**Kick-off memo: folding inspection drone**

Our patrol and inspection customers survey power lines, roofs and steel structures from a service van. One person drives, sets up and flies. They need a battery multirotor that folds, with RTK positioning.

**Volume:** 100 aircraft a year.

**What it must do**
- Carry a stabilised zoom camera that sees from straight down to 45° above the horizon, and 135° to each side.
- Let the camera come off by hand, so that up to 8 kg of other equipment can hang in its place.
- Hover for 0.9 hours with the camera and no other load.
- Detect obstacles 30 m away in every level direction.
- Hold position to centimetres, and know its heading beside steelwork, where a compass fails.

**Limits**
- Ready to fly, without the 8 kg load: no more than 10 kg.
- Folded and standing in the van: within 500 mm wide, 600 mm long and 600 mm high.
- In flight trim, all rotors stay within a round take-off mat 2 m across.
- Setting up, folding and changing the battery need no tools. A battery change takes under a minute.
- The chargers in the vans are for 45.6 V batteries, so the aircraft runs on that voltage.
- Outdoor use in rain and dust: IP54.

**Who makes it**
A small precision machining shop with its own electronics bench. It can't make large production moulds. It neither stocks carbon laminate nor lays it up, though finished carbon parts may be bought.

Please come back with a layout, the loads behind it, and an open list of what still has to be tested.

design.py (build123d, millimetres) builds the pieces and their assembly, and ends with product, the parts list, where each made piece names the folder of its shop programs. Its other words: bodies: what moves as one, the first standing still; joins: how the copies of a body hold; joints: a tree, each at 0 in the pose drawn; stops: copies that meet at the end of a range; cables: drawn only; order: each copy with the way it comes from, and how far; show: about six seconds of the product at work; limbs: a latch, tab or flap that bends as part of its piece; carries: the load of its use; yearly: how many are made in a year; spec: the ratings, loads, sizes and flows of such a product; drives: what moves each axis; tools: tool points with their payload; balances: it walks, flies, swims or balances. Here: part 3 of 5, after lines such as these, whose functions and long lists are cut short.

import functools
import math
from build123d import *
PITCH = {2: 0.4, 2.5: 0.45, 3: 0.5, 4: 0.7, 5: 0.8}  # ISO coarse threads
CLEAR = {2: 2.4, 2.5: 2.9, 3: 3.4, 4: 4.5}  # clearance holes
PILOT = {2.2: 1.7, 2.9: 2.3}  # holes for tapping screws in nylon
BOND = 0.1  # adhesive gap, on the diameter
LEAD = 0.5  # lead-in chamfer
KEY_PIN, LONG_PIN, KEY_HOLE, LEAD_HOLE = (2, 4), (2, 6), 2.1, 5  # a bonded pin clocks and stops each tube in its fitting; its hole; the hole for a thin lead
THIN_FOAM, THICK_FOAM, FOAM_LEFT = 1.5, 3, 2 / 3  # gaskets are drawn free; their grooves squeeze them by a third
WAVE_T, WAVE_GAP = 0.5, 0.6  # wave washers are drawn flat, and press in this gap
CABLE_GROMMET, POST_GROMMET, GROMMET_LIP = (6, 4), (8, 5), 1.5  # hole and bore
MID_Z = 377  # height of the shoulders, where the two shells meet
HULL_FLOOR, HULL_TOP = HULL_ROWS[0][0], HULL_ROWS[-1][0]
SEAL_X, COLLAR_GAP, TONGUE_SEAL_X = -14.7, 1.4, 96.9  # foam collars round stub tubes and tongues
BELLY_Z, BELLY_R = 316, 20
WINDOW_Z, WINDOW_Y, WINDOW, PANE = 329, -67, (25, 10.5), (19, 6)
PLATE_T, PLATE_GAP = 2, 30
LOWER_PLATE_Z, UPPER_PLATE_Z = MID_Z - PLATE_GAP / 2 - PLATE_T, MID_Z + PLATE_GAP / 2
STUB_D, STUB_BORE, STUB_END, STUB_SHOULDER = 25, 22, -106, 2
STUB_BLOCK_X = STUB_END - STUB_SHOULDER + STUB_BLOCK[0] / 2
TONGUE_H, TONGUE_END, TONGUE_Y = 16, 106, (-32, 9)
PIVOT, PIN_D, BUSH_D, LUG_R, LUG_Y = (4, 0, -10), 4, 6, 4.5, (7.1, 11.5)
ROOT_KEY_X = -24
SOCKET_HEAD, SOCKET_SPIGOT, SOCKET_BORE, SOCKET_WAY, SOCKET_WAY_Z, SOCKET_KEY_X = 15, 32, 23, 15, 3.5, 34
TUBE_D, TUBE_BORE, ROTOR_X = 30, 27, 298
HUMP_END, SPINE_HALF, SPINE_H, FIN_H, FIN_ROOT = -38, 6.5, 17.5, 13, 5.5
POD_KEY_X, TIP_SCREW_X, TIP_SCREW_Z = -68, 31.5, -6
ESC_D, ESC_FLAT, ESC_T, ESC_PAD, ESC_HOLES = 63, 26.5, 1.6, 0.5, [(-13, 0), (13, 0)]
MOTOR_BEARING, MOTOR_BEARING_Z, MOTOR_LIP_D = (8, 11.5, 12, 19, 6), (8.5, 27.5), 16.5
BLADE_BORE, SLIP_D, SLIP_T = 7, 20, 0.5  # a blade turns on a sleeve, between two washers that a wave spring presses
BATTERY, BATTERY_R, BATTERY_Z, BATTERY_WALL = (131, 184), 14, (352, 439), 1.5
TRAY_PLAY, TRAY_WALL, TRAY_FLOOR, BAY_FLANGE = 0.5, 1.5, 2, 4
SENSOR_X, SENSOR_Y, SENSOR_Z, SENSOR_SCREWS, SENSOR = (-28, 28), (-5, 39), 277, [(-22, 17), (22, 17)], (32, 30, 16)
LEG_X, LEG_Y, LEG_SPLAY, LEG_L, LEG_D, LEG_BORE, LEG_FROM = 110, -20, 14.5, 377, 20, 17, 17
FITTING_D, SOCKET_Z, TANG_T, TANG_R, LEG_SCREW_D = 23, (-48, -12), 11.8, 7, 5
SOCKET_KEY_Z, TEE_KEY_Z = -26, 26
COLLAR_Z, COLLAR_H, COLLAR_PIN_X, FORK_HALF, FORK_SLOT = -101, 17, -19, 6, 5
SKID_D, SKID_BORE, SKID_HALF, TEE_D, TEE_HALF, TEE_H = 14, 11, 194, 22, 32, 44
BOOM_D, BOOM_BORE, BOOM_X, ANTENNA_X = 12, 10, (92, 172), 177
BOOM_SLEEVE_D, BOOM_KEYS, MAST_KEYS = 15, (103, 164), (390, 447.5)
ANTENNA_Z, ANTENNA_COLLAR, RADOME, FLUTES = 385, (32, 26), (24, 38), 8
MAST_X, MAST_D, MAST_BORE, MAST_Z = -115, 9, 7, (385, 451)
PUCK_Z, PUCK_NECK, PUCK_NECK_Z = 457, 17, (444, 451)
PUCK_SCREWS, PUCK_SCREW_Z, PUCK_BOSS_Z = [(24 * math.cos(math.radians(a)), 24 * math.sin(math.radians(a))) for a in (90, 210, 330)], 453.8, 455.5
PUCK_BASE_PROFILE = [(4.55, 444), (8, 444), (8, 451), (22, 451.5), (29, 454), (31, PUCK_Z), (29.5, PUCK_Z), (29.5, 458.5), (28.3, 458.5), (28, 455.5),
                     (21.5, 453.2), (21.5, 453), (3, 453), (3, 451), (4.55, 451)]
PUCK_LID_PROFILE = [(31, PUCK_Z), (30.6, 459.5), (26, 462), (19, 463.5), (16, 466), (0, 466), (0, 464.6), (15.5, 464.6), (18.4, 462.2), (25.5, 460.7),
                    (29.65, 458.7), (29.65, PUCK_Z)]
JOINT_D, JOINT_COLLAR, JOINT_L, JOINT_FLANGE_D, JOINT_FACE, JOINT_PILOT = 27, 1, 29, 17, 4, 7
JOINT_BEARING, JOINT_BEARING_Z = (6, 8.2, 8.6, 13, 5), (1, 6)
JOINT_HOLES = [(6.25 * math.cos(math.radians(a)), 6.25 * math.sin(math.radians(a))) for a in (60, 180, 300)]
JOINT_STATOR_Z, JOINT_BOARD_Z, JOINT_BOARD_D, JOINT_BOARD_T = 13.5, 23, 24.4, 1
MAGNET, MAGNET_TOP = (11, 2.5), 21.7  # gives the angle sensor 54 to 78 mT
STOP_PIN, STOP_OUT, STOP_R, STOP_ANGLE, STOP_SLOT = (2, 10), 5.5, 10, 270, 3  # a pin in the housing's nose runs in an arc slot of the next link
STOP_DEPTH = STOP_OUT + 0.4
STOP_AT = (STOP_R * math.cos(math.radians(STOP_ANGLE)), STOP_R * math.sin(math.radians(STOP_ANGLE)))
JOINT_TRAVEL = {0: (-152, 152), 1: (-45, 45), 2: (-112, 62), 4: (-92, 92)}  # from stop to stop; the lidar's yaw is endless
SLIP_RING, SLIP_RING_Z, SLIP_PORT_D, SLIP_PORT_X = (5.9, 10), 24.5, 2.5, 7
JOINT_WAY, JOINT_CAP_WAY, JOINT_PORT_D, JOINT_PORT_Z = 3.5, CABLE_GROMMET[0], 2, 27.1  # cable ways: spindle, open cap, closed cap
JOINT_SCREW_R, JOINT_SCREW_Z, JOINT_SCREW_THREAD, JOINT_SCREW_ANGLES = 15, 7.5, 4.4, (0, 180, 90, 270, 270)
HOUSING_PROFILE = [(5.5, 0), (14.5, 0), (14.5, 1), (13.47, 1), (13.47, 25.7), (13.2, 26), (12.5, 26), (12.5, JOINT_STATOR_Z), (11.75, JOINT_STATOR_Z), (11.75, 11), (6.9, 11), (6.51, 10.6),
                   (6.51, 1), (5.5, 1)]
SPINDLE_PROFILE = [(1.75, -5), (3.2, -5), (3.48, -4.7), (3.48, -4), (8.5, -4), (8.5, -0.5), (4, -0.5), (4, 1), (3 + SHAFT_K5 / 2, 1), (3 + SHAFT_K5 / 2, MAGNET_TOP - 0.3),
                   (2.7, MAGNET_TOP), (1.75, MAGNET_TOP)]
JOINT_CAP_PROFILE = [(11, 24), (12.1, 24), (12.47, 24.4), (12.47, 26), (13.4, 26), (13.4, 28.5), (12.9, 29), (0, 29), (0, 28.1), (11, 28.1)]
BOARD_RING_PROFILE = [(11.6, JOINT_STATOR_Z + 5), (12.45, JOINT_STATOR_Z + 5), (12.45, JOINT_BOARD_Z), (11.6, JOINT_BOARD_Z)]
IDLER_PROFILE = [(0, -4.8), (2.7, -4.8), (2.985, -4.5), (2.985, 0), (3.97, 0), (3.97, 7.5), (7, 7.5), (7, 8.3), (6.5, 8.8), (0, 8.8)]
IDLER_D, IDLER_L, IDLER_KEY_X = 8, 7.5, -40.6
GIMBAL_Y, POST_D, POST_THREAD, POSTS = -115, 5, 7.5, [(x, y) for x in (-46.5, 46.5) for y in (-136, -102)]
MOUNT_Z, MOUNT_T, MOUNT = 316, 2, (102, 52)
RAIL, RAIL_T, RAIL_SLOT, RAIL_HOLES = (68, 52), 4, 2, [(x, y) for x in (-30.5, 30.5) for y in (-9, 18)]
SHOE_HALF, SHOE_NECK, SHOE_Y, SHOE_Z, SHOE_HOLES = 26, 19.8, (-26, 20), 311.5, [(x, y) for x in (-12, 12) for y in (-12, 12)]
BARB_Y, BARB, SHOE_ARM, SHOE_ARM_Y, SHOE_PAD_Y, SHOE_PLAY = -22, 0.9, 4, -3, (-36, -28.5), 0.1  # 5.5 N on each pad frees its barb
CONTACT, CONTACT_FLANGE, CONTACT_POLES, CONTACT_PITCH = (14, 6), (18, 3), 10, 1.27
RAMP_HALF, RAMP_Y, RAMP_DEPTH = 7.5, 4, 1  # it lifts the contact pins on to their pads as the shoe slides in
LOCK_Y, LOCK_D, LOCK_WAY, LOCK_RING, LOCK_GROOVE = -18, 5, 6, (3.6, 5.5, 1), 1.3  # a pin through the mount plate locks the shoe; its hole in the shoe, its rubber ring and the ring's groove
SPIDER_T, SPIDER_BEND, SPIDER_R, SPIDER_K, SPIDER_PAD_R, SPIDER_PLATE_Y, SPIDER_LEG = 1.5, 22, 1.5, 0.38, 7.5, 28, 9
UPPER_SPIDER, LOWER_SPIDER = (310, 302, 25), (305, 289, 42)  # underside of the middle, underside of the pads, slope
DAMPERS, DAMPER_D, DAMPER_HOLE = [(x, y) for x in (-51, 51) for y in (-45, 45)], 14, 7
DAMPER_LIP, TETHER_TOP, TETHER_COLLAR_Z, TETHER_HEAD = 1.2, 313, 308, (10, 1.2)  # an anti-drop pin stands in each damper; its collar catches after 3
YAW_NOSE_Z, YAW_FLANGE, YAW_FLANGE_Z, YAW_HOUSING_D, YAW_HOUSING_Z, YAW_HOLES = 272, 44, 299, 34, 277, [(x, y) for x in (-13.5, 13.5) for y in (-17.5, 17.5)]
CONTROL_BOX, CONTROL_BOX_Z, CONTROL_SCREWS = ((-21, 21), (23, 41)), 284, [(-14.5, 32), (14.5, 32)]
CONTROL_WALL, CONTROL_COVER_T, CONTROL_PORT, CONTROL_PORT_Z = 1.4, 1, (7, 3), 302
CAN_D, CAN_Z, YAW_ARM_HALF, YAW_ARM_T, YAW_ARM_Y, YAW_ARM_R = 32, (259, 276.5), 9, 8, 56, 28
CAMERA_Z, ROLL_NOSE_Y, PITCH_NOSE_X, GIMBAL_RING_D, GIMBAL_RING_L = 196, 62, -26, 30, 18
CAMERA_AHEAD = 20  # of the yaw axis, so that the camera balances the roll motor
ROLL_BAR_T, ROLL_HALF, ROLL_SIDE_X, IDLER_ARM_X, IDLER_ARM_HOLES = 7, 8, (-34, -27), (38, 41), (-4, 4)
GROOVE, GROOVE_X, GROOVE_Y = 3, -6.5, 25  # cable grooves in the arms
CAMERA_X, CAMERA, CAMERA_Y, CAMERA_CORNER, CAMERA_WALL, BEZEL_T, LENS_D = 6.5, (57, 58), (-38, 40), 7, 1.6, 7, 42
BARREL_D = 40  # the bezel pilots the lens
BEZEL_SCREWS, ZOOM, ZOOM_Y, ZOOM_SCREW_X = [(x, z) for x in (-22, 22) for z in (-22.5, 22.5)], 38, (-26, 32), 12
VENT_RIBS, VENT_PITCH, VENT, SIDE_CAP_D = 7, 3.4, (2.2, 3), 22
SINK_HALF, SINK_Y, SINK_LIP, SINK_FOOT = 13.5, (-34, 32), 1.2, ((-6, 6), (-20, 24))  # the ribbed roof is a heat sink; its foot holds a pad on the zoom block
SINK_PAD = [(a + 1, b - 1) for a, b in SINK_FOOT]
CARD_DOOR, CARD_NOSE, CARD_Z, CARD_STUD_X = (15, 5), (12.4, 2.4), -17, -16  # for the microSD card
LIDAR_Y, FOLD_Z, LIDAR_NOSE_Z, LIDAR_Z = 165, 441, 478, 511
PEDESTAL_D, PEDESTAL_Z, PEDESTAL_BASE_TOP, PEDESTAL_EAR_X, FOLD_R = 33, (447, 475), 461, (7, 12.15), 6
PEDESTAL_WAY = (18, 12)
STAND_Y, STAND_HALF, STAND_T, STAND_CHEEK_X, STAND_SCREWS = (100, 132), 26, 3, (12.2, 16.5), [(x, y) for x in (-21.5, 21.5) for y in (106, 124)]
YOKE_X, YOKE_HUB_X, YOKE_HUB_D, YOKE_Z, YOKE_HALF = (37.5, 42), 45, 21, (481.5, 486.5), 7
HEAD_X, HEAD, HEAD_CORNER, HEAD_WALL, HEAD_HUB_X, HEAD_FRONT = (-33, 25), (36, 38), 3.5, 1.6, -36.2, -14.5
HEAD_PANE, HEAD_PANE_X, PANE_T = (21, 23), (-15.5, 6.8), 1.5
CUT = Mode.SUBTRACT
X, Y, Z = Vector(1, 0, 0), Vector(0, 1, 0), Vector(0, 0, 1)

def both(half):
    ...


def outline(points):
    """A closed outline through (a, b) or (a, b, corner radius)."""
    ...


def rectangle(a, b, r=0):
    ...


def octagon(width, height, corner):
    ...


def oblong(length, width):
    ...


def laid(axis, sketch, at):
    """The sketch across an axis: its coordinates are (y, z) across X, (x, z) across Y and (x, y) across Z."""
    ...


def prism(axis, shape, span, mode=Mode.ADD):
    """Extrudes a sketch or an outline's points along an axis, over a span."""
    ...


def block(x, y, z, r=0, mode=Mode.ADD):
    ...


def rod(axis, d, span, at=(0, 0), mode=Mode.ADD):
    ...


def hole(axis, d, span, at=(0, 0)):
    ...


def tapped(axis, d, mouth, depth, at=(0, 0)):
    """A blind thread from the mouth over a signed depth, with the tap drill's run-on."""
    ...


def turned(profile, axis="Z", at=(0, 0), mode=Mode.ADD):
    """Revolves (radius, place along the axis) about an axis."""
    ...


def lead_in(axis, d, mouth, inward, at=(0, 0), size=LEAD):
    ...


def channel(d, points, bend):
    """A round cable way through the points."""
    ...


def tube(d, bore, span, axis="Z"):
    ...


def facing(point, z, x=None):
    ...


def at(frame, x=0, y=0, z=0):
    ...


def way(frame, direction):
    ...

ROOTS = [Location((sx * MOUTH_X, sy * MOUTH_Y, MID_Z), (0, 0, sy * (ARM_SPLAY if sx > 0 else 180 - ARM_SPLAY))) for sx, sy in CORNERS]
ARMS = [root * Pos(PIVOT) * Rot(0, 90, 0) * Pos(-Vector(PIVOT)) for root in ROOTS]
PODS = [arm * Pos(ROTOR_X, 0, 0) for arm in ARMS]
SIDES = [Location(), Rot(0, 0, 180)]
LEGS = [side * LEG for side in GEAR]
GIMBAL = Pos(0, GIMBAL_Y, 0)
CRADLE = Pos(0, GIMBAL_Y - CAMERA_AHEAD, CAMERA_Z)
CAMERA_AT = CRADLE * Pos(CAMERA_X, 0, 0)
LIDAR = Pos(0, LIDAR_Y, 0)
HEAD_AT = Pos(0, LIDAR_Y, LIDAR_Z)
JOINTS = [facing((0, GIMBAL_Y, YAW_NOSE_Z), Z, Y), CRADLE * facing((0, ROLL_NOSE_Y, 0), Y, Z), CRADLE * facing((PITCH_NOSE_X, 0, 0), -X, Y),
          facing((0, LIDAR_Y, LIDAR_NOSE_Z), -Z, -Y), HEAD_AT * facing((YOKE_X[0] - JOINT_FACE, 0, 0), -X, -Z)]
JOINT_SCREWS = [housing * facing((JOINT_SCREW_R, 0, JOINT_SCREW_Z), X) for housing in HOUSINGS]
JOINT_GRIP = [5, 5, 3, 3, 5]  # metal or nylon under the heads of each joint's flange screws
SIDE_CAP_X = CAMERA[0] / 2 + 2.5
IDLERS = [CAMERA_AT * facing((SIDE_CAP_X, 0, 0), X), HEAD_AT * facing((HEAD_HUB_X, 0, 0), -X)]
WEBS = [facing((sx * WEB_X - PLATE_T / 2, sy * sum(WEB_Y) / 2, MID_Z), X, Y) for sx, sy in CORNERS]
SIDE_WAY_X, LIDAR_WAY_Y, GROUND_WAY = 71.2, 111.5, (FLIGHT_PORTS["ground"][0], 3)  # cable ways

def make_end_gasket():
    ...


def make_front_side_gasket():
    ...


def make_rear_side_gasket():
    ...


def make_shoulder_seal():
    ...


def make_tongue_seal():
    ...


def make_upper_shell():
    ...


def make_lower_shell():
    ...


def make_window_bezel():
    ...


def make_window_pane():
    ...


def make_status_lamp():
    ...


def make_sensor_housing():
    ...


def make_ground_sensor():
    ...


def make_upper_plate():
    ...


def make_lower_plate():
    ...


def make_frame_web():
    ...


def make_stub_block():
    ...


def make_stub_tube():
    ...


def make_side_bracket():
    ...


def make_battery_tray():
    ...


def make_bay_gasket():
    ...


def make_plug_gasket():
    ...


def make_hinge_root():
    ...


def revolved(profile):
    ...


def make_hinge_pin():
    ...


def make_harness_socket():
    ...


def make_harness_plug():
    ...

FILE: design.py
def make_puck_base():
    with BuildPart() as base:
        hexagon(PUCK_NECK, PUCK_NECK_Z)
        hole("Z", PUCK_NECK - 2, PUCK_NECK_Z)
        turned(PUCK_BASE_PROFILE)
        hole("X", KEY_HOLE, (0, PUCK_NECK), (0, MAST_KEYS[1]))
        rod("Z", 6.6, (PUCK_SCREW_Z - 1, PUCK_BOSS_Z), PUCK_SCREWS)
        hole("Z", CLEAR[2], (PUCK_SCREW_Z, PUCK_BOSS_Z), PUCK_SCREWS)
        hole("Z", 4.6, (MAST_Z[1], PUCK_SCREW_Z), PUCK_SCREWS)
    return base.part


def make_puck_lid():
    with BuildPart() as lid:
        turned(PUCK_LID_PROFILE)
        rod("Z", 5, (PUCK_BOSS_Z, PUCK_BOSS_Z + 6.1), PUCK_SCREWS)
        hole("Z", PILOT[2.2], (PUCK_BOSS_Z, PUCK_BOSS_Z + 5.4), PUCK_SCREWS)
    return lid.part


def make_puck_receiver():
    with BuildPart() as receiver:
        rod("Z", 40, (0, 3))
        block(both(10), both(10), (3, 8), 2)
    return receiver.part


# ---------------------------------------------------------------- direct-drive joint


def make_joint_housing():
    with BuildPart() as housing:
        turned(HOUSING_PROFILE)
        tapped("X", 2.5, JOINT_D / 2, -JOINT_SCREW_THREAD, (0, JOINT_SCREW_Z))
        hole("Z", STOP_PIN[0] + BOND, (0, STOP_PIN[1] - STOP_OUT), STOP_AT)
    return housing.part


def make_joint_spindle():
    with BuildPart() as spindle:
        turned(SPINDLE_PROFILE)
        hole("Z", 2, (-JOINT_FACE, 0), JOINT_HOLES)
    return spindle.part


def joint_cap(through):
    with BuildPart() as cap:
        turned(JOINT_CAP_PROFILE)
        if through:
            hole("Z", JOINT_CAP_WAY, (JOINT_BOARD_Z, JOINT_L))
        else:
            hole("X", JOINT_PORT_D, (0, JOINT_D), (0, JOINT_PORT_Z))
    return cap.part


def make_open_cap():
    return joint_cap(True)


def make_closed_cap():
    return joint_cap(False)


def make_slip_ring_cap():
    with BuildPart() as cap:
        add(joint_cap(True))
        hole("Z", SLIP_PORT_D, (JOINT_BOARD_Z, JOINT_L), [(x, 0) for x in both(SLIP_PORT_X)])
    return cap.part


def make_slip_ring():
    (d, length), z = SLIP_RING, SLIP_RING_Z
    return revolved([(0, z), (d / 2, z), (d / 2, z + length, 0.3), (0, z + length)])


def make_slip_ring_rotor():
    with BuildPart() as rotor:
        rod("Z", JOINT_WAY - BOND, (MAGNET_TOP - 4, SLIP_RING_Z))
    return rotor.part


def make_board_ring():
    return revolved(BOARD_RING_PROFILE)


def make_joint_board():
    with BuildPart() as board:
        tube(JOINT_BOARD_D, 4.5, (0, JOINT_BOARD_T))
    return board.part


def make_joint_stator():
    with BuildPart() as stator:
        turned([(7, 0), (8, 0), (8, -2, 0.8), (11.2, -2, 0.8), (11.2, 0), (12.48, 0), (12.48, 5), (11.2, 5), (11.2, 7, 0.8), (8, 7, 0.8), (8, 5), (7, 5)])
        with PolarLocations(8.5, 9):
            Box(5, 0.8, 16, mode=CUT)
    return stator.part


def make_joint_rotor():
    return revolved([(3.02, -2.5), (4, -2.5), (4, 0), (6.7, 0), (6.7, 5), (3.02, 5)])


def make_encoder_magnet():
    return make_washer(6.04, *MAGNET)


def make_idler_pin():
    return revolved(IDLER_PROFILE)


def side_screw(joint, frame):
    """The counterbored hole for the screw that holds a joint's housing, in a piece that lies in that frame."""
    with Locations(frame.inverse() * JOINT_SCREWS[joint]):
        Cylinder(CLEAR[2.5] / 2, 6, mode=CUT)
        Cylinder(2.5, 4, align=(Align.CENTER, Align.CENTER, Align.MIN), mode=CUT)


def flange_seat(joint, frame, depth):
    """Pilot recess, cable way and three counterbored holes for a joint's flange, in a piece that lies in that frame."""
    down = (Align.CENTER, Align.CENTER, Align.MAX)
    with Locations(frame.inverse() * JOINTS[joint] * Pos(0, 0, -JOINT_FACE)):
        Cylinder(JOINT_PILOT / 2 + (0.1 if joint > 1 else 0), 1.2, align=down, mode=CUT)
        Cylinder(2.5, depth, align=down, mode=CUT)
        with Locations(*JOINT_HOLES):
            Cylinder(CLEAR[2] / 2, depth, align=down, mode=CUT)
            if depth > JOINT_GRIP[joint]:
                with Locations((0, 0, -JOINT_GRIP[joint])):
                    Cylinder(2.1, depth - JOINT_GRIP[joint], align=down, mode=CUT)


def stop_slot(joint, frame):
    """The arc in which a joint's stop pin runs, in a piece that lies in that frame; the lidar's head carries its housing round, the camera's links turn on theirs."""
    middle, sense = STOP_ANGLE + JOINT_SCREW_ANGLES[joint], 1 if joint == 4 else -1
    play = math.degrees((STOP_SLOT - STOP_PIN[0]) / 2 / STOP_R)
    low, high = sorted(middle + sense * angle for angle in JOINT_TRAVEL[joint])
    with BuildSketch() as arc:
        SlotArc(Edge.make_circle(STOP_R, start_angle=low + play, end_angle=high - play), STOP_SLOT)
    seat = frame.inverse() * JOINTS[joint]
    extrude(seat * arc.sketch, amount=STOP_DEPTH, dir=way(seat, -Z), mode=CUT)


# ---------------------------------------------------------------- camera gimbal

POST_L = LOWER_PLATE_Z - MOUNT_Z - MOUNT_T
POST_PROFILE = [(0, 0), (POST_D / 2, 0), (POST_D / 2, POST_L), (0, POST_L)]
MOUNT_POSTS = [(x, y - GIMBAL_Y) for x, y in POSTS]
RAIL_Z, SLOT_Z, CONTACT_H = MOUNT_Z - RAIL_T, MOUNT_Z - RAIL_SLOT, MOUNT_Z - SHOE_Z


def make_gimbal_post():
    with BuildPart() as post:
        turned(POST_PROFILE)
        tapped("Z", 3, 0, POST_THREAD)
        tapped("Z", 3, POST_L, -POST_THREAD)
    return post.part


def make_mount_plate():
    span = (0, MOUNT_T)
    with BuildPart() as plate:
        block(both(MOUNT[0] / 2), both(MOUNT[1] / 2), span, 5)
        for side in (1, -1):
            block((side * 38, side * MOUNT[0]), (-13, 5), span, 4, CUT)
            block((side * 12, side * 24), both(19), span, 4, CUT)
        block(both(CONTACT[0] / 2 + 0.1), both(CONTACT[1] / 2 + 0.1), span, mode=CUT)
        hole("Z", CLEAR[3], span, [*MOUNT_POSTS, *RAIL_HOLES])
        hole("Z", LOCK_D + 0.1, span, (0, LOCK_Y))
    return plate.part


def make_release_rail():
    front = -RAIL[1]
    with BuildPart() as rail:
        block(both(RAIL[0] / 2), both(RAIL[1] / 2), (RAIL_Z, MOUNT_Z), 2)
        block(both(SHOE_HALF + 0.1), (front, SHOE_Y[1]), (SLOT_Z, MOUNT_Z), 2, CUT)
        block(both(SHOE_NECK + 0.3), (front, SHOE_Y[1] - 2.7), (RAIL_Z, MOUNT_Z), 2, CUT)
        block(both(SHOE_HALF + 3), (BARB_Y - 0.1, BARB_Y + 7), (SLOT_Z, MOUNT_Z), 1.5, CUT)  # notches for the shoe's barbs
        hole("Z", 3, (RAIL_Z, MOUNT_Z), RAIL_HOLES)
    return rail.part


def make_release_shoe():
    wing, inner = (SLOT_Z, MOUNT_Z - SHOE_PLAY), SHOE_HALF - SHOE_ARM
    with BuildPart() as shoe:
        block(both(SHOE_NECK), (SHOE_Y[0], SHOE_Y[1] - 3), (SHOE_Z, SLOT_Z), 3)
        block(both(SHOE_HALF), SHOE_Y, wing, 3)
        for s in (1, -1):  # spring arms: pinch their pads to let go
            prism("Z", [(s * inner, SHOE_PAD_Y[1]), (s * SHOE_HALF, SHOE_PAD_Y[1]), (s * (SHOE_HALF + BARB), BARB_Y), (s * (SHOE_HALF + BARB), BARB_Y + 1),
                        (s * SHOE_HALF, BARB_Y + 5), (s * inner, BARB_Y + 5)], wing)
            block((s * (SHOE_HALF - 1), s * RAIL[0]), (SHOE_PAD_Y[1], BARB_Y), wing, 1, CUT)
            block((s * inner, s * (SHOE_HALF + 2)), SHOE_PAD_Y, (RAIL_Z, wing[1]))
            block((s * SHOE_NECK, s * inner), (-RAIL[1], SHOE_ARM_Y), wing, 1, CUT)
        prism("X", [(RAMP_Y, wing[1]), (SHOE_Y[1], wing[1] - RAMP_DEPTH), (SHOE_Y[1], wing[1])], both(RAMP_HALF), CUT)
        block(both(CONTACT[0] / 2 + 0.1), both(CONTACT[1] / 2 + 0.1), (SHOE_Z, MOUNT_Z), 1.5, CUT)
        block(both(CONTACT_FLANGE[0] / 2 + 0.1), both(CONTACT[1] / 2 + 0.1), (SHOE_Z, MOUNT_Z - MOUNT_T), 1.5, CUT)
        hole("Z", 4, (SHOE_Z, MOUNT_Z), SHOE_HOLES)  # for heat-set inserts M3
        hole("Z", LOCK_WAY, (SHOE_Z, MOUNT_Z), (0, LOCK_Y))
    return shoe.part


def make_locking_pin():
    """The mount plate lies between z = 0 and its thickness; the ring snaps under it."""
    r, neck, tip, seat = LOCK_D / 2, LOCK_RING[0] / 2, SHOE_Z + 0.5 - MOUNT_Z, MOUNT_T
    return revolved([(0, tip), (r - LEAD, tip), (r, tip + LEAD), (r, -LOCK_GROOVE), (neck, -LOCK_GROOVE), (neck, 0), (r, 0), (r, seat), (5, seat), (5, seat + 1.5),
                     (3, seat + 1.5), (3, seat + 5), (6, seat + 5), (6, seat + 8), (0, seat + 8)])


def contact_body(face):
    block(both(CONTACT[0] / 2), both(CONTACT[1] / 2), (face, CONTACT_H), 1.5)
    block(both(CONTACT_FLANGE[0] / 2), both(CONTACT[1] / 2), (MOUNT_T, CONTACT_FLANGE[1]), 1.5)


def make_contact_block():
    """Its pins are drawn pressed in; free, they stand out 0.7."""
    with BuildPart() as contacts:
        contact_body(0)
        rod("Z", 0.6, (-SHOE_PLAY, 0), [((k - (CONTACT_POLES - 1) / 2) * CONTACT_PITCH, 0) for k in range(CONTACT_POLES)])
    return contacts.part


def make_pad_block():
    with BuildPart() as pads:
        contact_body(SHOE_PLAY)
    return pads.part


def spider_bends(level):
    """Where the two bends of a leg begin in the flat blank, their length there, and how much longer the blank is than the leg is wide."""
    (top, pad, slope), t, r = level, SPIDER_T, SPIDER_R
    a = math.radians(slope)
    run = (top - pad - (2 * r + t) * (1 - math.cos(a))) / math.sin(a)
    arc = a * (r + SPIDER_K * t)
    return SPIDER_BEND, SPIDER_BEND + arc + run, arc, 2 * arc + run - (2 * r + t) * math.sin(a) - run * math.cos(a)


def spider_flats(level, lower):
    """The blank's flats: the middle plate, and one leg's slope and pad, each drawn from its own bend."""
    first, second, arc, extra = spider_bends(level)
    (x, y), half, w = DAMPERS[-1], SPIDER_PLATE_Y, SPIDER_LEG
    centre = x + extra - second - arc
    with BuildSketch() as middle:
        add(outline([(first, -half), (first, w - half), (first - 3, w - half, 1), (first - 3, half - w, 1), (first, half - w), (first, half),
                     *([(first - 3, half, 1), (first - 3, half + 9, 3), (3 - first, half + 9, 3), (3 - first, half, 1)] if lower else []),
                     (-first, half), (-first, half - w), (3 - first, half - w, 1), (3 - first, w - half, 1), (-first, w - half), (-first, -half)]))
        with Locations(*([*YAW_HOLES, *CONTROL_SCREWS] if lower else SHOE_HOLES)):
            Circle(CLEAR[2.5 if lower else 3] / 2, mode=CUT)
        Circle(5, mode=CUT)
    run = second - first - arc
    slope = outline([(0, half - w), (run, y - w / 2), (run, y + w / 2), (0, half)])
    with BuildSketch() as pad:
        add(rectangle((0, centre), (y - w / 2, y + w / 2)))
        with Locations((centre, y)):
            Circle(SPIDER_PAD_R)
            Circle(DAMPER_HOLE / 2, mode=CUT)
    return middle.sketch, slope, pad.sketch


def spider(level, lower):
    (top, low, slope), t, r = level, SPIDER_T, SPIDER_R
    first, second, arc, _ = spider_bends(level)
    middle, ramp, pad = spider_flats(level, lower)
    (_, y), half, w = DAMPERS[-1], SPIDER_PLATE_Y, SPIDER_LEG
    knee = Pos(first, 0, top - r) * Rot(0, slope, 0) * Pos(0, 0, r)
    ankle = knee * Pos(second - first - arc, 0, 0)
    sole = ankle * Pos(0, 0, r + t) * Rot(0, -slope, 0) * Pos(0, 0, -r - t)
    with BuildPart() as leg:
        revolve(laid("X", rectangle((half - w, half), (top, top + t)), first), Axis((first, 0, top - r), Y), slope)
        extrude(knee * ramp, amount=t, dir=way(knee, Z))
        revolve(ankle * laid("X", rectangle((y - w / 2, y + w / 2), (0, t)), 0), Axis(at(ankle, 0, 0, r + t), -Y), slope)
        extrude(sole * pad, amount=t, dir=Z)
        mirror(about=Plane.XZ)
        mirror(about=Plane.YZ)
    with BuildPart() as part:
        prism("Z", middle, (top, top + t))
        add(leg.part)
    return part.part


def make_upper_spider():
    return spider(UPPER_SPIDER, False)


def make_lower_spider():
    return spider(LOWER_SPIDER, True)


def make_damper():
    t, neck, lip = SPIDER_T, DAMPER_HOLE / 2, DAMPER_LIP
    gap = UPPER_SPIDER[1] - LOWER_SPIDER[1] - t
    with BuildPart() as damper:
        with BuildSketch(Plane.XZ):
            with BuildLine():
                Polyline((4.8, 0), (neck, 0), (neck, -t), (5, -t), (4.5, -t - lip), (2, -t - lip), (2, gap + t + lip), (4.5, gap + t + lip), (5, gap + t), (neck, gap + t), (neck, gap), (4.8, gap))
                ThreePointArc((4.8, gap), (DAMPER_D / 2, gap / 2), (4.8, 0))
            make_face()
        revolve(axis=Axis.Z)
    return damper.part


def make_anti_drop_pin():
    (d, t), head, collar = TETHER_HEAD, LOWER_SPIDER[1] - DAMPER_LIP, TETHER_COLLAR_Z
    return revolved([(0, head - t), (d / 2, head - t, 0.5), (d / 2, head), (2.04, head), (2.04, head + 3), (1.5, head + 4), (1.5, collar), (1.1, collar), (1.1, collar + t),
                     (1.5, collar + t), (1.5, TETHER_TOP, 0.8), (0, TETHER_TOP)])


def make_yaw_housing():
    top, seat = LOWER_SPIDER[0], YAW_NOSE_Z + JOINT_COLLAR
    with BuildPart() as housing:
        block(both(YAW_FLANGE / 2), both(YAW_FLANGE / 2), (YAW_FLANGE_Z, top), 5)
        rod("Z", YAW_HOUSING_D, (YAW_HOUSING_Z, YAW_FLANGE_Z))
        rod("Z", JOINT_D + 2, (seat, YAW_HOUSING_Z))
        hole("Z", JOINT_D, (seat, top))
        lead_in("Z", JOINT_D, seat, 1, size=0.3)
        block(both(CONTROL_PORT[0] / 2), (0, YAW_FLANGE), (CONTROL_PORT_Z - CONTROL_PORT[1] / 2, top), mode=CUT)  # cable way to the control box
        hole("Z", 2.5, (YAW_FLANGE_Z, top), YAW_HOLES)
        side_screw(0, GIMBAL)
    return housing.part


def control_room(play):
    return rectangle(*[(low + CONTROL_WALL + play, high - CONTROL_WALL - play) for low, high in CONTROL_BOX], 0.6)


def make_control_box():
    """A cup that opens downward, so that it sheds rain."""
    (x, y), top, rim = CONTROL_BOX, LOWER_SPIDER[0], CONTROL_BOX_Z + CONTROL_COVER_T
    with BuildPart() as box:
        block(x, y, (rim, top), 2)
        prism("Z", control_room(0), (rim, top - CONTROL_WALL), CUT)
        for sx, sy in CONTROL_SCREWS:
            block((sx - math.copysign(3, sx), math.copysign(x[1] - 1, sx)), (sy - 3, sy + 3), (top - 8, top))
        hole("Z", PILOT[2.2], (top - 6.5, top), CONTROL_SCREWS)
        prism("Y", Pos(0, CONTROL_PORT_Z) * oblong(*CONTROL_PORT), (y[0], y[0] + 2), CUT)
    return box.part


def make_control_cover():
    rim = CONTROL_BOX_Z + CONTROL_COVER_T
    with BuildPart() as cover:
        block(*CONTROL_BOX, (CONTROL_BOX_Z, rim), 2)
        prism("Z", control_room(0.2), (rim, rim + CONTROL_COVER_T))
    return cover.part


def make_gimbal_controller():
    with BuildPart() as unit:
        block(both(11), both(6.5), (0, 9), 1)
    return unit.part


def quarter_arm(outer, inner, top, back, end):
    """A bar that runs back level from the yaw axis and curves down."""
    y, z = back - YAW_ARM_R, top - YAW_ARM_R
    return [(0, z + outer), (y + outer, z + outer, outer), (y + outer, end), (y + inner, end), (y + inner, z + inner, inner), (0, z + inner)]


YAW_RING_Y = ROLL_NOSE_Y + JOINT_COLLAR - CAMERA_AHEAD

def make_yaw_arm():
    top, face = CAN_Z[0] + YAW_ARM_T, YAW_NOSE_Z - JOINT_FACE
    ring = (YAW_RING_Y, YAW_RING_Y + GIMBAL_RING_L)
    middle = YAW_ARM_R - YAW_ARM_T / 2
    with BuildPart() as arm:
        prism("X", quarter_arm(YAW_ARM_R, YAW_ARM_R - YAW_ARM_T, top, YAW_ARM_Y, CAMERA_Z), both(YAW_ARM_HALF))
        with BuildSketch() as groove:
            add(outline(quarter_arm(middle + GROOVE / 2, middle - GROOVE / 2, top, YAW_ARM_Y, CAMERA_Z + 24)))
            split(bisect_by=Plane.YZ.offset(CAN_D / 2 + 6))
            fillet([v for v in groove.vertices() if v.X < CAN_D / 2 + 7 or v.Y < CAMERA_Z + 25], GROOVE / 2 - 0.1)
        prism("X", groove.sketch, (-YAW_ARM_HALF, 5 - YAW_ARM_HALF), CUT)
        rod("Z", CAN_D, CAN_Z)
        rod("Y", GIMBAL_RING_D, ring, (0, CAMERA_Z))
        shoulder, (inner, outer) = CAMERA_Z + GIMBAL_RING_D / 2, (YAW_ARM_Y - YAW_ARM_T, YAW_ARM_Y)
        prism("X", [(ring[0], CAMERA_Z), (ring[1], CAMERA_Z), (ring[1], shoulder), (outer, shoulder, 3), (outer, shoulder + 5), (inner, shoulder + 5), (inner, shoulder, 3),
                    (ring[0], shoulder)], both(YAW_ARM_HALF))
        hole("Y", JOINT_D, ring, (0, CAMERA_Z))
        lead_in("Y", JOINT_D, ring[0], 1, (0, CAMERA_Z))
        hole("Z", JOINT_D + 2.6, (face, CAN_Z[1]))
        flange_seat(0, GIMBAL, face - CAN_Z[0])
        stop_slot(0, GIMBAL)
        side_screw(1, GIMBAL)
        with BuildSketch() as link:
            SlotCenterPoint((GROOVE_X / 2, GROOVE_Y / 2), (GROOVE_X, GROOVE_Y), GROOVE)
        prism("Z", link.sketch, (CAN_Z[0], top - YAW_ARM_T / 2 + GROOVE / 2), CUT)
    return arm.part


ROLL_BAR_Y = (ROLL_NOSE_Y - JOINT_FACE - ROLL_BAR_T, ROLL_NOSE_Y - JOINT_FACE)
ROLL_SCREW_Y = sum(ROLL_BAR_Y) / 2


def make_roll_arm():
    (y0, y1), (x0, x1) = ROLL_BAR_Y, ROLL_SIDE_X
    ring = (PITCH_NOSE_X - JOINT_COLLAR - GIMBAL_RING_L, PITCH_NOSE_X - JOINT_COLLAR)
    with BuildPart() as arm:
        prism("Z", [(x0, 0), (x1, 0), (x1, y0, 5), (IDLER_ARM_X[0], y0), (IDLER_ARM_X[0], y1), (x0, y1, 12)], both(ROLL_HALF + 1.5))
        rod("X", GIMBAL_RING_D, ring)
        prism("X", rectangle((0, GIMBAL_RING_D / 2), both(ROLL_HALF + 1.5)), ring)
        hole("X", JOINT_D, ring)
        lead_in("X", JOINT_D, ring[1], -1)
        with BuildSketch() as groove:
            with BuildLine():
                FilletPolyline(((x0 + x1) / 2, 22), ((x0 + x1) / 2, ROLL_SCREW_Y), (0, ROLL_SCREW_Y), radius=8.5)
                offset(amount=GROOVE / 2)
            make_face()
        prism("Z", groove.sketch, (ROLL_HALF - 2, ROLL_HALF + 2), CUT)
        hole("Z", GROOVE, (0, ROLL_HALF), (0, ROLL_SCREW_Y))
        flange_seat(1, CRADLE, ROLL_BAR_T)
        stop_slot(1, CRADLE)
        side_screw(2, CRADLE)
        tapped("X", 2.5, IDLER_ARM_X[0], -6, [(ROLL_SCREW_Y, z) for z in IDLER_ARM_HOLES])
    return arm.part


def make_idler_arm():
    boss = CAMERA_X + SIDE_CAP_X + IDLER_L
    with BuildPart() as arm:
        prism("X", [(0, -ROLL_HALF), (ROLL_BAR_Y[1], -ROLL_HALF, 2), (ROLL_BAR_Y[1], ROLL_HALF, 2), (0, ROLL_HALF)], IDLER_ARM_X)
        rod("X", 2 * ROLL_HALF, (IDLER_ARM_X[0], boss))
        hole("X", IDLER_D, (IDLER_ARM_X[0], boss))
        hole("X", CLEAR[2.5], IDLER_ARM_X, [(ROLL_SCREW_Y, z) for z in IDLER_ARM_HOLES])
    return arm.part


def make_camera_case():
    (width, height), (front, back), w = CAMERA, CAMERA_Y, CAMERA_WALL
    left = -width / 2
    with BuildPart() as case:
        prism("Y", octagon(width, height, CAMERA_CORNER), CAMERA_Y)
        chamfer(case.edges().group_by(Axis.Y)[-1], 1.5)
        rod("X", JOINT_D - 1, (left - JOINT_FACE + 0.7, left))
        prism("Y", octagon(width - 2 * w, height - 2 * w, CAMERA_CORNER - 1), (front, back - 2), CUT)
        rod("Y", 6.5, (front, front + 9), BEZEL_SCREWS)
        rod("Y", 7, (ZOOM_Y[1], back - 1), [(x, 0) for x in both(ZOOM_SCREW_X)])
        rod("X", JOINT_D - 1, (left, left + 3))
        hole("X", JOINT_FLANGE_D + 0.6, (left - JOINT_FACE, left))
        flange_seat(2, CAMERA_AT, 3)
        stop_slot(2, CAMERA_AT)
        prism("Z", sink_outline(SINK_LIP - 0.2), (height / 2 - w, height / 2), CUT)
        hole("X", 18.2, (0, width))
        hole("Y", PILOT[2.2], (front, front + 7), BEZEL_SCREWS)
        hole("Y", CLEAR[2.5], (ZOOM_Y[1], back), [(x, 0) for x in both(ZOOM_SCREW_X)])
        prism("Y", card_door(0), (back - 3, back), CUT)
        hole("Y", 2, (back - 3, back), (CARD_STUD_X, CARD_Z))
    return case.part


def sink_outline(inset):
    return rectangle(both(SINK_HALF - inset), (SINK_Y[0] + inset, SINK_Y[1] - inset), 2.5 - inset)


def make_camera_sink():
    roof, (width, depth) = CAMERA[1] / 2, VENT
    top = roof + SINK_LIP
    with BuildPart() as sink:
        prism("Z", sink_outline(0), (roof, top))
        prism("Z", sink_outline(SINK_LIP), (top - depth - 1, roof))
        block(*SINK_FOOT, (ZOOM / 2 + 0.2, roof), 2)
        block(*SINK_PAD, (ZOOM / 2, ZOOM / 2 + ESC_PAD), 2.5, CUT)
        with BuildSketch() as grooves:
            with Locations(*[((k - (VENT_RIBS - 1) / 2) * VENT_PITCH, sum(SINK_Y) / 2) for k in range(VENT_RIBS)]):
                SlotOverall(SINK_Y[1] - SINK_Y[0] - 6, width, rotation=90)
        prism("Z", grooves.sketch, (top - depth, top), CUT)
    return sink.part


def make_camera_pad():
    with BuildPart() as pad:
        block(*[(a + 0.1, b - 0.1) for a, b in SINK_PAD], (0, ESC_PAD), 2.5)
    return pad.part


def card_door(margin):
    return Pos(0, CARD_Z) * oblong(CARD_DOOR[0] + 2 * margin, CARD_DOOR[1] + 2 * margin)


def card_nose():
    return Pos(0, CARD_Z) * rectangle(both(CARD_NOSE[0] / 2), both(CARD_NOSE[1] / 2), 0.5)


def make_card_plug():
    back, end = CAMERA_Y[1], CARD_DOOR[0] / 2
    with BuildPart() as plug:
        prism("Y", card_door(0), (back - 2, back))
        prism("Y", card_door(0.5), (back - 2.6, back - 2))  # bead behind the wall
        prism("Y", card_nose(), (back - 2.6, back), CUT)
        prism("Y", card_door(1), (back, back + 0.8))
        prism("Z", [(end, back), (end + 2, back), (end + 7, back + 2), (end + 7, back + 2.8), (end + 2, back + 0.8), (end, back + 0.8)], (CARD_Z - 2.5, CARD_Z + 2.5))  # tab
        prism("Y", rectangle((CARD_STUD_X - 1.5, -end), (CARD_Z - 1.5, CARD_Z + 1.5), 1), (back, back + 0.8))  # tether
        turned([(0, back), (1, back), (1, back - 2), (1.5, back - 2), (0.6, back - 3.5), (0, back - 3.5)], "Y", (CARD_STUD_X, CARD_Z))
    return plug.part


def make_camera_bezel():
    (width, height), back = CAMERA, CAMERA_Y[0]
    front = back - BEZEL_T
    with BuildPart() as bezel:
        prism("Y", octagon(width, height, CAMERA_CORNER), (back - 2, back))
        loft([laid("Y", octagon(width, height, 2 * CAMERA_CORNER + 4), back - 2), laid("Y", octagon(width - 2, height - 2, 2 * CAMERA_CORNER + 3), front + 1.5)])
        turned([(LENS_D / 2 - 1.5, back), (LENS_D / 2 + 3.5, back), (LENS_D / 2 + 3.5, front + 0.5), (LENS_D / 2 + 3, front), (LENS_D / 2 - 1.5, front)], "Y")
        turned([(0, back), (BARREL_D / 2 + 0.6, back), (BARREL_D / 2 + 0.1, back - LEAD), (BARREL_D / 2 + 0.1, front + 3), (LENS_D / 2 + 0.4, front + 3), (LENS_D / 2 + 0.4, front + 0.8), (LENS_D / 2 + 1.2, front), (0, front)], "Y", mode=CUT)
        hole("Y", CLEAR[2], (front, back), BEZEL_SCREWS)
    return bezel.part


def make_lens_window():
    with BuildPart() as glass:
        rod("Y", LENS_D, (-2, 0))
    return glass.part


def make_zoom_block():
    front = CAMERA_Y[0] - 3
    with BuildPart() as zoom:
        block(both(ZOOM / 2), ZOOM_Y, both(ZOOM / 2), 2)
        turned([(0, ZOOM_Y[0]), (BARREL_D / 2, ZOOM_Y[0]), (BARREL_D / 2, front), (18, front), (17, front + 3), (13, front + 3), (12, front + 6), (8, front + 6), (7, front + 9), (3, front + 9),
                (2.5, front + 8), (0, front + 7.6)], "Y")
        prism("Y", card_nose(), (ZOOM_Y[1], CAMERA_Y[1] - 0.2))  # the card's socket is flush with the case
        hole("Y", 2.5, (ZOOM_Y[1] - 6, ZOOM_Y[1]), [(x, 0) for x in both(ZOOM_SCREW_X)])
    return zoom.part


def make_motion_sensor():
    with BuildPart() as sensor:
        block(both(9), both(12), (0, 1.2), 1)
        block(both(3), both(3), (1.2, 2.4))
    return sensor.part


def make_camera_side_cap():
    wall, seat = CAMERA[0] / 2, (JOINT_BEARING[3] + BOND) / 2
    with BuildPart() as cap:
        turned([(seat, SIDE_CAP_X), (SIDE_CAP_D / 2 - 0.5, SIDE_CAP_X), (SIDE_CAP_D / 2, SIDE_CAP_X - 0.5), (SIDE_CAP_D / 2, wall), (9, wall), (9, SIDE_CAP_X - 6.2), (0, SIDE_CAP_X - 6.2),
                (0, SIDE_CAP_X - 5.3), (5, SIDE_CAP_X - 5.3), (5, SIDE_CAP_X - 5), (seat, SIDE_CAP_X - 5)], "X")
    return cap.part


# ---------------------------------------------------------------- lidar


def make_lidar_stand():
    top, base = FOLD_Z + FOLD_R, HULL_TOP + STAND_T
    with BuildPart() as stand:
        block(both(STAND_HALF), STAND_Y, (HULL_TOP, base), 4)
        for side in (1, -1):
            prism("X", [(STAND_Y[0] + 4, base), (STAND_Y[1], base - 1), (LIDAR_Y + FOLD_R, FOLD_Z - 16, 4), (LIDAR_Y + FOLD_R, top, FOLD_R), (LIDAR_Y - 18, top, 4)],
                  (side * STAND_CHEEK_X[0], side * STAND_CHEEK_X[1]))
        prism("X", [(STAND_Y[1] - 2, base - 2), (LIDAR_Y - 8, FOLD_Z - 17), (LIDAR_Y - 8, FOLD_Z - 14), (STAND_Y[1] - 2, base + 1)], both(STAND_CHEEK_X[0]))
        hole("X", 4.2, both(STAND_HALF), (LIDAR_Y, FOLD_Z))
        hole("Z", CLEAR[3], (HULL_TOP, base), STAND_SCREWS)
        hole("Z", CABLE_GROMMET[0] + 2 * GROMMET_LIP + 0.6, (HULL_TOP, base), (0, LIDAR_WAY_Y))
    return stand.part


def make_lidar_pedestal():
    half, seat = PEDESTAL_D / 2, LIDAR_NOSE_Z - JOINT_COLLAR
    with BuildPart() as pedestal:
        block(both(half), both(half), (PEDESTAL_Z[0], PEDESTAL_BASE_TOP), 4)
        rod("Z", PEDESTAL_D, PEDESTAL_Z)
        rod("Z", JOINT_D + 2.6, (PEDESTAL_Z[1], seat))
        for side in (1, -1):
            ear = (side * PEDESTAL_EAR_X[0], side * PEDESTAL_EAR_X[1])
            block(ear, both(FOLD_R - 1), (FOLD_Z, PEDESTAL_Z[0]))
            rod("X", 2 * FOLD_R - 2, ear, (0, FOLD_Z))
        hole("Z", JOINT_D, (PEDESTAL_Z[0] + 1.5, seat))
        lead_in("Z", JOINT_D, seat, -1)
        prism("Z", Rot(0, 0, 90) * oblong(*PEDESTAL_WAY), PEDESTAL_Z, CUT)
        hole("X", 4, both(half), (0, FOLD_Z))
        side_screw(3, LIDAR)
    return pedestal.part


YOKE_WAY = [(0, 0, LIDAR_NOSE_Z + JOINT_FACE - 6), (0, 0, 484.2), (33, 0, 484.2), (39.8, 0, 491), (39.8, 0, 499), (42.6, 0, 503), (42.6, 0, LIDAR_Z), (YOKE_X[0] - 2, 0, LIDAR_Z)]


def make_lidar_yoke():
    (x0, x1), (z0, z1), face = YOKE_X, YOKE_Z, LIDAR_NOSE_Z + JOINT_FACE
    right = [(x1 - 8.5, z0), (x1, z0 + 8.5), (x1, LIDAR_Z), (x0, LIDAR_Z), (x0, z1 + 5.5), (x0 - 5.5, z1)]
    with BuildPart() as yoke:
        prism("Y", [*right, *[(-x, z) for x, z in reversed(right)]], both(YOKE_HALF))
        rod("Z", PEDESTAL_D, (PEDESTAL_Z[1] + 0.5, z1))
        for side in (1, -1):
            turned([(0, side * x0), (YOKE_HUB_D / 2, side * x0), (YOKE_HUB_D / 2, side * (YOKE_HUB_X - 0.6)), (YOKE_HUB_D / 2 - 0.6, side * YOKE_HUB_X), (0, side * YOKE_HUB_X)], "X", (0, LIDAR_Z))
        hole("Z", JOINT_D + 3.4, (PEDESTAL_Z[1], face))
        hole("X", IDLER_D + BOND, (-YOKE_HUB_X, 0), (0, LIDAR_Z))
        hole("X", 14.4, (-YOKE_HUB_X, HEAD_HUB_X - IDLER_L), (0, LIDAR_Z))
        hole("Y", 3 - PITCH[3], (0, YOKE_HUB_D), (IDLER_KEY_X, LIDAR_Z))  # the set screw forms its own thread
        channel(2.4, YOKE_WAY, 3.6)
        flange_seat(3, LIDAR, z1 - face)
        flange_seat(4, LIDAR, YOKE_HUB_X - x0)
        stop_slot(4, LIDAR)
    return yoke.part


def head_body():
    (depth, height), (x0, x1) = HEAD, HEAD_X
    prism("X", octagon(depth, height, HEAD_CORNER), HEAD_X)
    prism("Y", [(x0, 4 - height / 2), (x0 + 4, -height / 2), (x1, -height / 2), (x1, height / 2), (x0 + 4, height / 2), (x0, height / 2 - 4)], both(depth), Mode.INTERSECT)


def make_lidar_case():
    (depth, height), (x0, x1), w = HEAD, HEAD_X, HEAD_WALL
    seat = YOKE_X[0] - JOINT_FACE - JOINT_COLLAR
    with BuildPart() as case:
        head_body()
        block((x0, x1), (-depth, HEAD_FRONT), both(height), mode=CUT)
        turned([(0, x1), (depth / 2 - 0.5, x1), (depth / 2 - 0.5, seat - 2.5), (depth / 2 - 3, seat), (0, seat)], "X")
        prism("X", [(HEAD_FRONT, w - height / 2), (depth / 2 - w - 2.6, w - height / 2), (depth / 2 - w, w + 2.6 - height / 2), (depth / 2 - w, height / 2 - w - 2.6),
                    (depth / 2 - w - 2.6, height / 2 - w), (HEAD_FRONT, height / 2 - w)], (x0 + 4, x1 - 3), CUT)
        rod("X", YOKE_HUB_D, (HEAD_HUB_X, x0 + 1))
        hole("X", JOINT_D + BOND, (0, seat))
        hole("X", JOINT_BEARING[3] + BOND, (HEAD_HUB_X, HEAD_HUB_X + JOINT_BEARING[4]))
        hole("X", 10, (HEAD_HUB_X, HEAD_HUB_X + JOINT_BEARING[4] + 0.5))
        side_screw(4, HEAD_AT)
    return case.part


def make_lidar_bezel():
    (depth, height), (pw, ph) = HEAD, HEAD_PANE
    with BuildPart() as bezel:
        head_body()
        block(HEAD_X, (HEAD_FRONT, depth), both(height), mode=CUT)
        for x in HEAD_PANE_X:
            block((x - pw / 2 - 0.1, x + pw / 2 + 0.1), (-depth / 2, PANE_T + 0.3 - depth / 2), both(ph / 2 + 0.1), mode=CUT)
            block((x - pw / 2 + 1, x + pw / 2 - 1), both(depth), both(ph / 2 - 1), mode=CUT)
    return bezel.part


def make_lidar_pane():
    with BuildPart() as pane:
        block(both(HEAD_PANE[0] / 2), both(HEAD_PANE[1] / 2), (0, PANE_T), 0.5)
    return pane.part


def make_lidar_module():
    with BuildPart() as module:
        block((-28, 3.5), (HEAD_FRONT + 1.5, -5), (HEAD_WALL - HEAD[1] / 2, 9), 1)
        rod("Y", 13, (HEAD_FRONT + 0.2, HEAD_FRONT + 1.5), (HEAD_PANE_X[0], 0))
        rod("Y", 6, (HEAD_FRONT + 0.2, HEAD_FRONT + 1.5), (0.3, 0))
    return module.part


# ---------------------------------------------------------------- standard parts

HEADS = {"ISO4762": lambda d: {2: (3.8, 2), 2.5: (4.5, 2.5), 3: (5.5, 3), 4: (7, 4)}[d], "ISO7380": lambda d: {2.5: (4.7, 1.5), 3: (5.7, 1.65), 4: (7.6, 2.2), 5: (9.5, 2.75)}[d],
         "TAPPING": lambda d: {2.2: (4.2, 1.83), 2.9: (5.5, 2.4)}[d]}
KEYS = {2: 1.5, 2.2: 1.5, 2.5: 1.5, 2.9: 2, 3: 2, 4: 2.5, 5: 3}


def hexagon(across, span, mode=Mode.ADD):
    with BuildSketch() as sketch:
        RegularPolygon(across / 2, 6, major_radius=False)
    prism("Z", sketch.sketch, span, mode)


@functools.cache
def make_screw(standard, d, length):
    r, tip = d / 2, 0.12 * d
    shank = [(r, tip - length), (r - tip, -length), (0, -length)]
    with BuildPart() as screw:
        if standard == "ISO4026":
            top = 0
            turned([(0, 0), (r, 0), *shank])
        elif standard == "ISO10642":
            top = 0
            turned([(0, 0), (1.12 * d, 0), (r, -0.62 * d), *shank])
        else:
            head, top = HEADS[standard](d)
            crown = [(head / 2 - 0.1 * top, top), (head / 2, 0.9 * top)] if standard == "ISO4762" else [(0.25 * head, top), (0.44 * head, 0.6 * top), (head / 2, 0.2 * top)]
            point = [(r, 0.8 * d - length), (0.1 * d, -length), (0, -length)] if standard == "TAPPING" else shank
            turned([(0, top), *crown, (head / 2, 0), (r, 0), *point])
        hexagon(KEYS[d] if standard != "ISO4026" else d / 2, (top - 0.4 * d, top), CUT)
    return screw.part


def make_locknut():
    with BuildPart() as nut:
        hexagon(7, (0, 3.2))
        turned([(0, 3.2), (3.3, 3.2), (3.3, 4.4), (2.8, 5), (0, 5)])
        hole("Z", 4, (0, 5))
    return nut.part


def make_washer(bore, d, t):
    return revolved([(bore / 2, 0), (d / 2, 0), (d / 2, t), (bore / 2, t)])


def make_thin_nut():
    with BuildPart() as nut:
        hexagon(7, (0, 2))
        hole("Z", 4, (0, 2))
    return nut.part


def make_dowel(d, length):
    r, lead = d / 2, d / 10
    return revolved([(0, 0), (r - lead, 0), (r, lead), (r, length - lead), (r - lead, length), (0, length)])


def make_panel_grommet(sizes, panel):
    """The panel lies between z = 0 and its thickness."""
    (neck, bore), lip = [d / 2 for d in sizes], GROMMET_LIP
    return revolved([(bore, -lip), (neck + lip, -lip, 0.6), (neck + lip, 0), (neck, 0), (neck, panel), (neck + lip, panel), (neck + lip, panel + lip, 0.6), (bore, panel + lip)])


def make_e_clip():
    with BuildPart() as clip:
        tube(7, 3.2, (0, 0.6))
        prism("Z", [(0, -1.3), (4, -1.9), (4, 1.9), (0, 1.3)], (0, 0.6), CUT)
    return clip.part


def make_insert():
    return revolved([(1.5, -4), (2, -4), (2, 0), (1.5, 0)])


def make_inner_ring(sizes):
    return make_washer(sizes[0], sizes[1], sizes[4])


def make_outer_ring(sizes):
    return make_washer(sizes[2], sizes[3], sizes[4])


# ---------------------------------------------------------------- assembly

# Each screw in metal goes in with medium threadlocker, which the joins leave out
SCREWS = {
    "Block screw": ("ISO7380", 3, 8), "Bracket screw": ("ISO7380", 3, 8), "Post screw": ("ISO7380", 3, 8), "Radio screw": ("ISO7380", 3, 8),
    "Catch screw": ("ISO7380", 3, 30), "Foot screw": ("ISO7380", 3, 10), "Leg screw": ("ISO7380", LEG_SCREW_D, 25), "Brace screw": ("ISO7380", 3, 12), "Hanger screw": ("ISO7380", 3, 12),
    "Shell screw": ("TAPPING", 2.9, 13), "Board screw": ("TAPPING", 2.9, 9.5), "Sensor screw": ("TAPPING", 2.9, 9.5), "Lid screw": ("TAPPING", 2.9, 9.5),
    "Stand screw": ("TAPPING", 2.9, 9.5), "Keeper screw": ("ISO4026", 3, 4), "Pin screw": ("ISO4026", 3, 6), "Clamp screw": ("ISO4762", 3, 12), "Tip screw": ("ISO4762", 3, 12),
    "Motor screw": ("ISO7380", 4, 10), "Controller screw": ("ISO7380", 2.5, 6), "Shaft screw": ("ISO7380", 4, 8), "Hub screw": ("ISO10642", 3, 8),
    "Blade bolt": ("ISO7380", 4, 20), "Long flange screw": ("ISO4762", 2, 8), "Short flange screw": ("ISO4762", 2, 6), "Rail screw": ("ISO7380", 3, 6),
    "Shoe screw": ("ISO7380", 3, 5), "Yaw screw": ("ISO7380", 2.5, 6), "Box screw": ("TAPPING", 2.2, 6.5), "Bezel screw": ("TAPPING", 2.2, 6.5),
    "Zoom screw": ("ISO7380", 2.5, 12), "Idler screw": ("ISO7380", 2.5, 8), "Fold screw": ("ISO4762", 4, 14), "Joint screw": ("ISO7380", 2.5, 5),
    "Plug screw": ("TAPPING", 2.9, 9.5), "Socket screw": ("TAPPING", 2.9, 9.5), "Jack screw": ("TAPPING", 2.2, 6.5), "Puck screw": ("TAPPING", 2.2, 6.5),
    "Cover screw": ("ISO7380", 3, 30), "Safety screw": ("ISO7380", 2.5, 5)}
WASHER_M4, WASHER_M5, WAVE_M3, WAVE_M4, SLIP_WASHER, BLADE_SPRING = (4.3, 9, 0.8), (5.3, 10, 1), (3.2, 7, WAVE_T), (4.3, 9, WAVE_T), (7.2, SLIP_D, SLIP_T), (7.2, 14, WAVE_T)
FLIP = Rot(180, 0, 0)
LOWER_FACE, UPPER_FACE = LOWER_PLATE_Z, UPPER_PLATE_Z + PLATE_T
OPEN_JOINTS, SLIP_JOINT = [0, 4], 3
LONG_JOINTS, SHORT_JOINTS = [k for k in range(5) if JOINT_GRIP[k] == 5], [k for k in range(5) if JOINT_GRIP[k] == 3]


def on_top(places, z, frames=(Location(),)):
    return [frame * Pos(x, y, z) for frame in frames for x, y in places]


def under(places, z, frames=(Location(),)):
    return [place * FLIP for place in on_top(places, z, frames)]


def each(frames, *places):
    return [frame * place for frame in frames for place in places or [Location()]]


def across(point, y):
    return facing((point[0], y, point[1]), Y, X)


def flange_screws(joints):
    return [place for k in joints for place in under(JOINT_HOLES, -JOINT_FACE - JOINT_GRIP[k], [JOINTS[k]])]


def screws(name, places):
    return [place * make_screw(*SCREWS[name]) for place in places]


def placed(piece, places):
    return [place * piece for place in places]


def keyed(fitting, frames, point, out):
    """Each copy of a fitting, with the place of a key pin whose outer end lies just under the point."""
    return [(f"{fitting}-{k + 1}", frame * facing(Vector(point) - 0.1 * out, -out)) for k, frame in enumerate(frames)]


BRACKETS, MAST = [Pos(0, 0, MID_Z) * Rot(0, angle, 0) for angle in (0, 180)], [Pos(MAST_X, 0, 0)]
KEYED = {
    "Key pin": [*keyed("Hinge root", ROOTS, (ROOT_KEY_X, 0, STUB_D / 2 + 0.1), Z), *keyed("Arm socket", ARMS, (SOCKET_KEY_X, 0, TUBE_D / 2), Z),
                *keyed("Pod top", PODS, (POD_KEY_X, 0, SPINE_H), Z), *keyed("Stub block", ROOTS, (STUB_BLOCK_X, 0, PLATE_GAP / 2), Z),
                *keyed("Leg socket", LEGS, (0, FITTING_D / 2, SOCKET_KEY_Z), Y), *keyed("Leg collar", LEGS, (FITTING_D / 2, 0, COLLAR_Z), X),
                *keyed("Side bracket", BRACKETS, (BOOM_KEYS[0], TONGUE_Y[1], 0), Y), *keyed("Antenna foot", SIDES, (BOOM_KEYS[1], 0, MID_Z - BOOM_SLEEVE_D / 2), -Z),
                *keyed("Mast foot", MAST, (0, 0, MID_Z - BOOM_SLEEVE_D / 2), -Z), *keyed("Mast foot", MAST, (MAST_D / 2 + 1.5, 0, MAST_KEYS[0]), X)],
    "Long key pin": [*keyed("Skid tee", LEGS, (LEG_D / 2 + 3, 0, TEE_KEY_Z - LEG_L), X), *keyed("Skid tee", LEGS, (0, 0, -LEG_L - TEE_D / 2), -Z),
                     *keyed("Puck base", MAST, (PUCK_NECK / 2 + 1, 0, MAST_KEYS[1]), X)]}


if __name__ == "__main__":
    middle, centre = Pos(0, 0, MID_Z), [(0, 0)]
    mirrored = [middle, Pos(0, 0, MID_Z + THIN_FOAM) * Rot(0, 180, 0)]
    tees = each(LEGS, Pos(0, 0, -LEG_L))
    motor_bearings, joint_bearings = each(PODS, *[Pos(0, 0, z) for z in MOTOR_BEARING_Z]), each(JOINTS, *[Pos(0, 0, z) for z in JOINT_BEARING_Z])
    idler_bearings = each(IDLERS, Pos(0, 0, -JOINT_BEARING[4]))
    antennas = each(SIDES, Pos(ANTENNA_X, 0, ANTENNA_Z))
    leg_pivots = [facing((x, TONGUE_Y[0], MID_Z), -Y) for x in (LEG_X, -LEG_X)]
    fold_sides = [LIDAR * facing((side * STAND_CHEEK_X[1], 0, FOLD_Z), side * X) for side in (1, -1)]
    assembly = Compound(children=[
        Pos(0, 0, LOWER_PLATE_Z) * make_lower_plate(),  # Lower plate-1
        Pos(0, 0, UPPER_PLATE_Z) * make_upper_plate(),  # Upper plate-1
        *placed(make_frame_web(), WEBS),  # Frame web
        Location() * make_upper_shell(),  # Upper shell-1
        Location() * make_lower_shell(),  # Lower shell-1
        *placed(make_end_gasket(), each(SIDES, middle)),  # End gasket
        *placed(make_front_side_gasket(), mirrored),  # Front side gasket
        *placed(make_rear_side_gasket(), mirrored),  # Rear side gasket
        *placed(make_shoulder_seal(), each(ROOTS, facing((SEAL_X, 0, 0), X))),  # Shoulder seal
        *placed(make_tongue_seal(), [facing((side * TONGUE_SEAL_X, sum(TONGUE_Y) / 2, MID_Z), side * X, Y) for side in (1, -1)]),  # Tongue seal
        *placed(make_panel_grommet(POST_GROMMET, 1.5), on_top(POSTS, HULL_FLOOR + 0.1)),  # Post grommet
        *placed(make_panel_grommet(CABLE_GROMMET, 1.5), [Pos(0, GIMBAL_Y, HULL_FLOOR), Pos(*GROUND_WAY, BELLY_Z), Pos(0, LIDAR_WAY_Y, HULL_TOP) * FLIP]),  # Shell grommet
        Pos(0, LIDAR_WAY_Y, UPPER_PLATE_Z) * make_panel_grommet(CABLE_GROMMET, PLATE_T),  # Plate grommet-1
        Pos(0, WINDOW_Y, WINDOW_Z) * make_window_bezel(),  # Window bezel-1
        across((0, WINDOW_Z), WINDOW_Y + 0.3) * make_window_pane(),  # Window pane-1
        Pos(0, WINDOW_Y + 8, WINDOW_Z) * make_status_lamp(),  # Status lamp-1
        Location() * make_sensor_housing(),  # Sensor housing-1
        Pos(0, SENSOR_SCREWS[0][1], SENSOR_Z + 2) * make_ground_sensor(),  # Ground sensor-1
        *placed(make_stub_block(), each(ROOTS, Pos(STUB_BLOCK_X, 0, 0))),  # Stub block
        *placed(make_stub_tube(), ROOTS),  # Stub tube
        *placed(make_hinge_root(), ROOTS),  # Hinge root
        *placed(make_harness_socket(), ROOTS),  # Harness socket
        *placed(make_harness_plug(), ROOTS),  # Harness plug
        *placed(make_hinge_pin(), each(ROOTS, facing(PIVOT, Y))),  # Hinge pin
        *placed(make_e_clip(), each(ROOTS, across(PIVOT[::2], LUG_Y[1] + 0.1))),  # Hinge clip
        *placed(make_side_bracket(), BRACKETS),  # Side bracket
        Location() * make_battery_tray(),  # Battery tray-1
        Pos(0, 0, UPPER_FACE + TRAY_FLOOR) * make_bay_gasket(),  # Bay gasket-1
        Pos(0, 0, BATTERY_Z[0] - THICK_FOAM * FOAM_LEFT) * make_plug_gasket(),  # Plug gasket-1
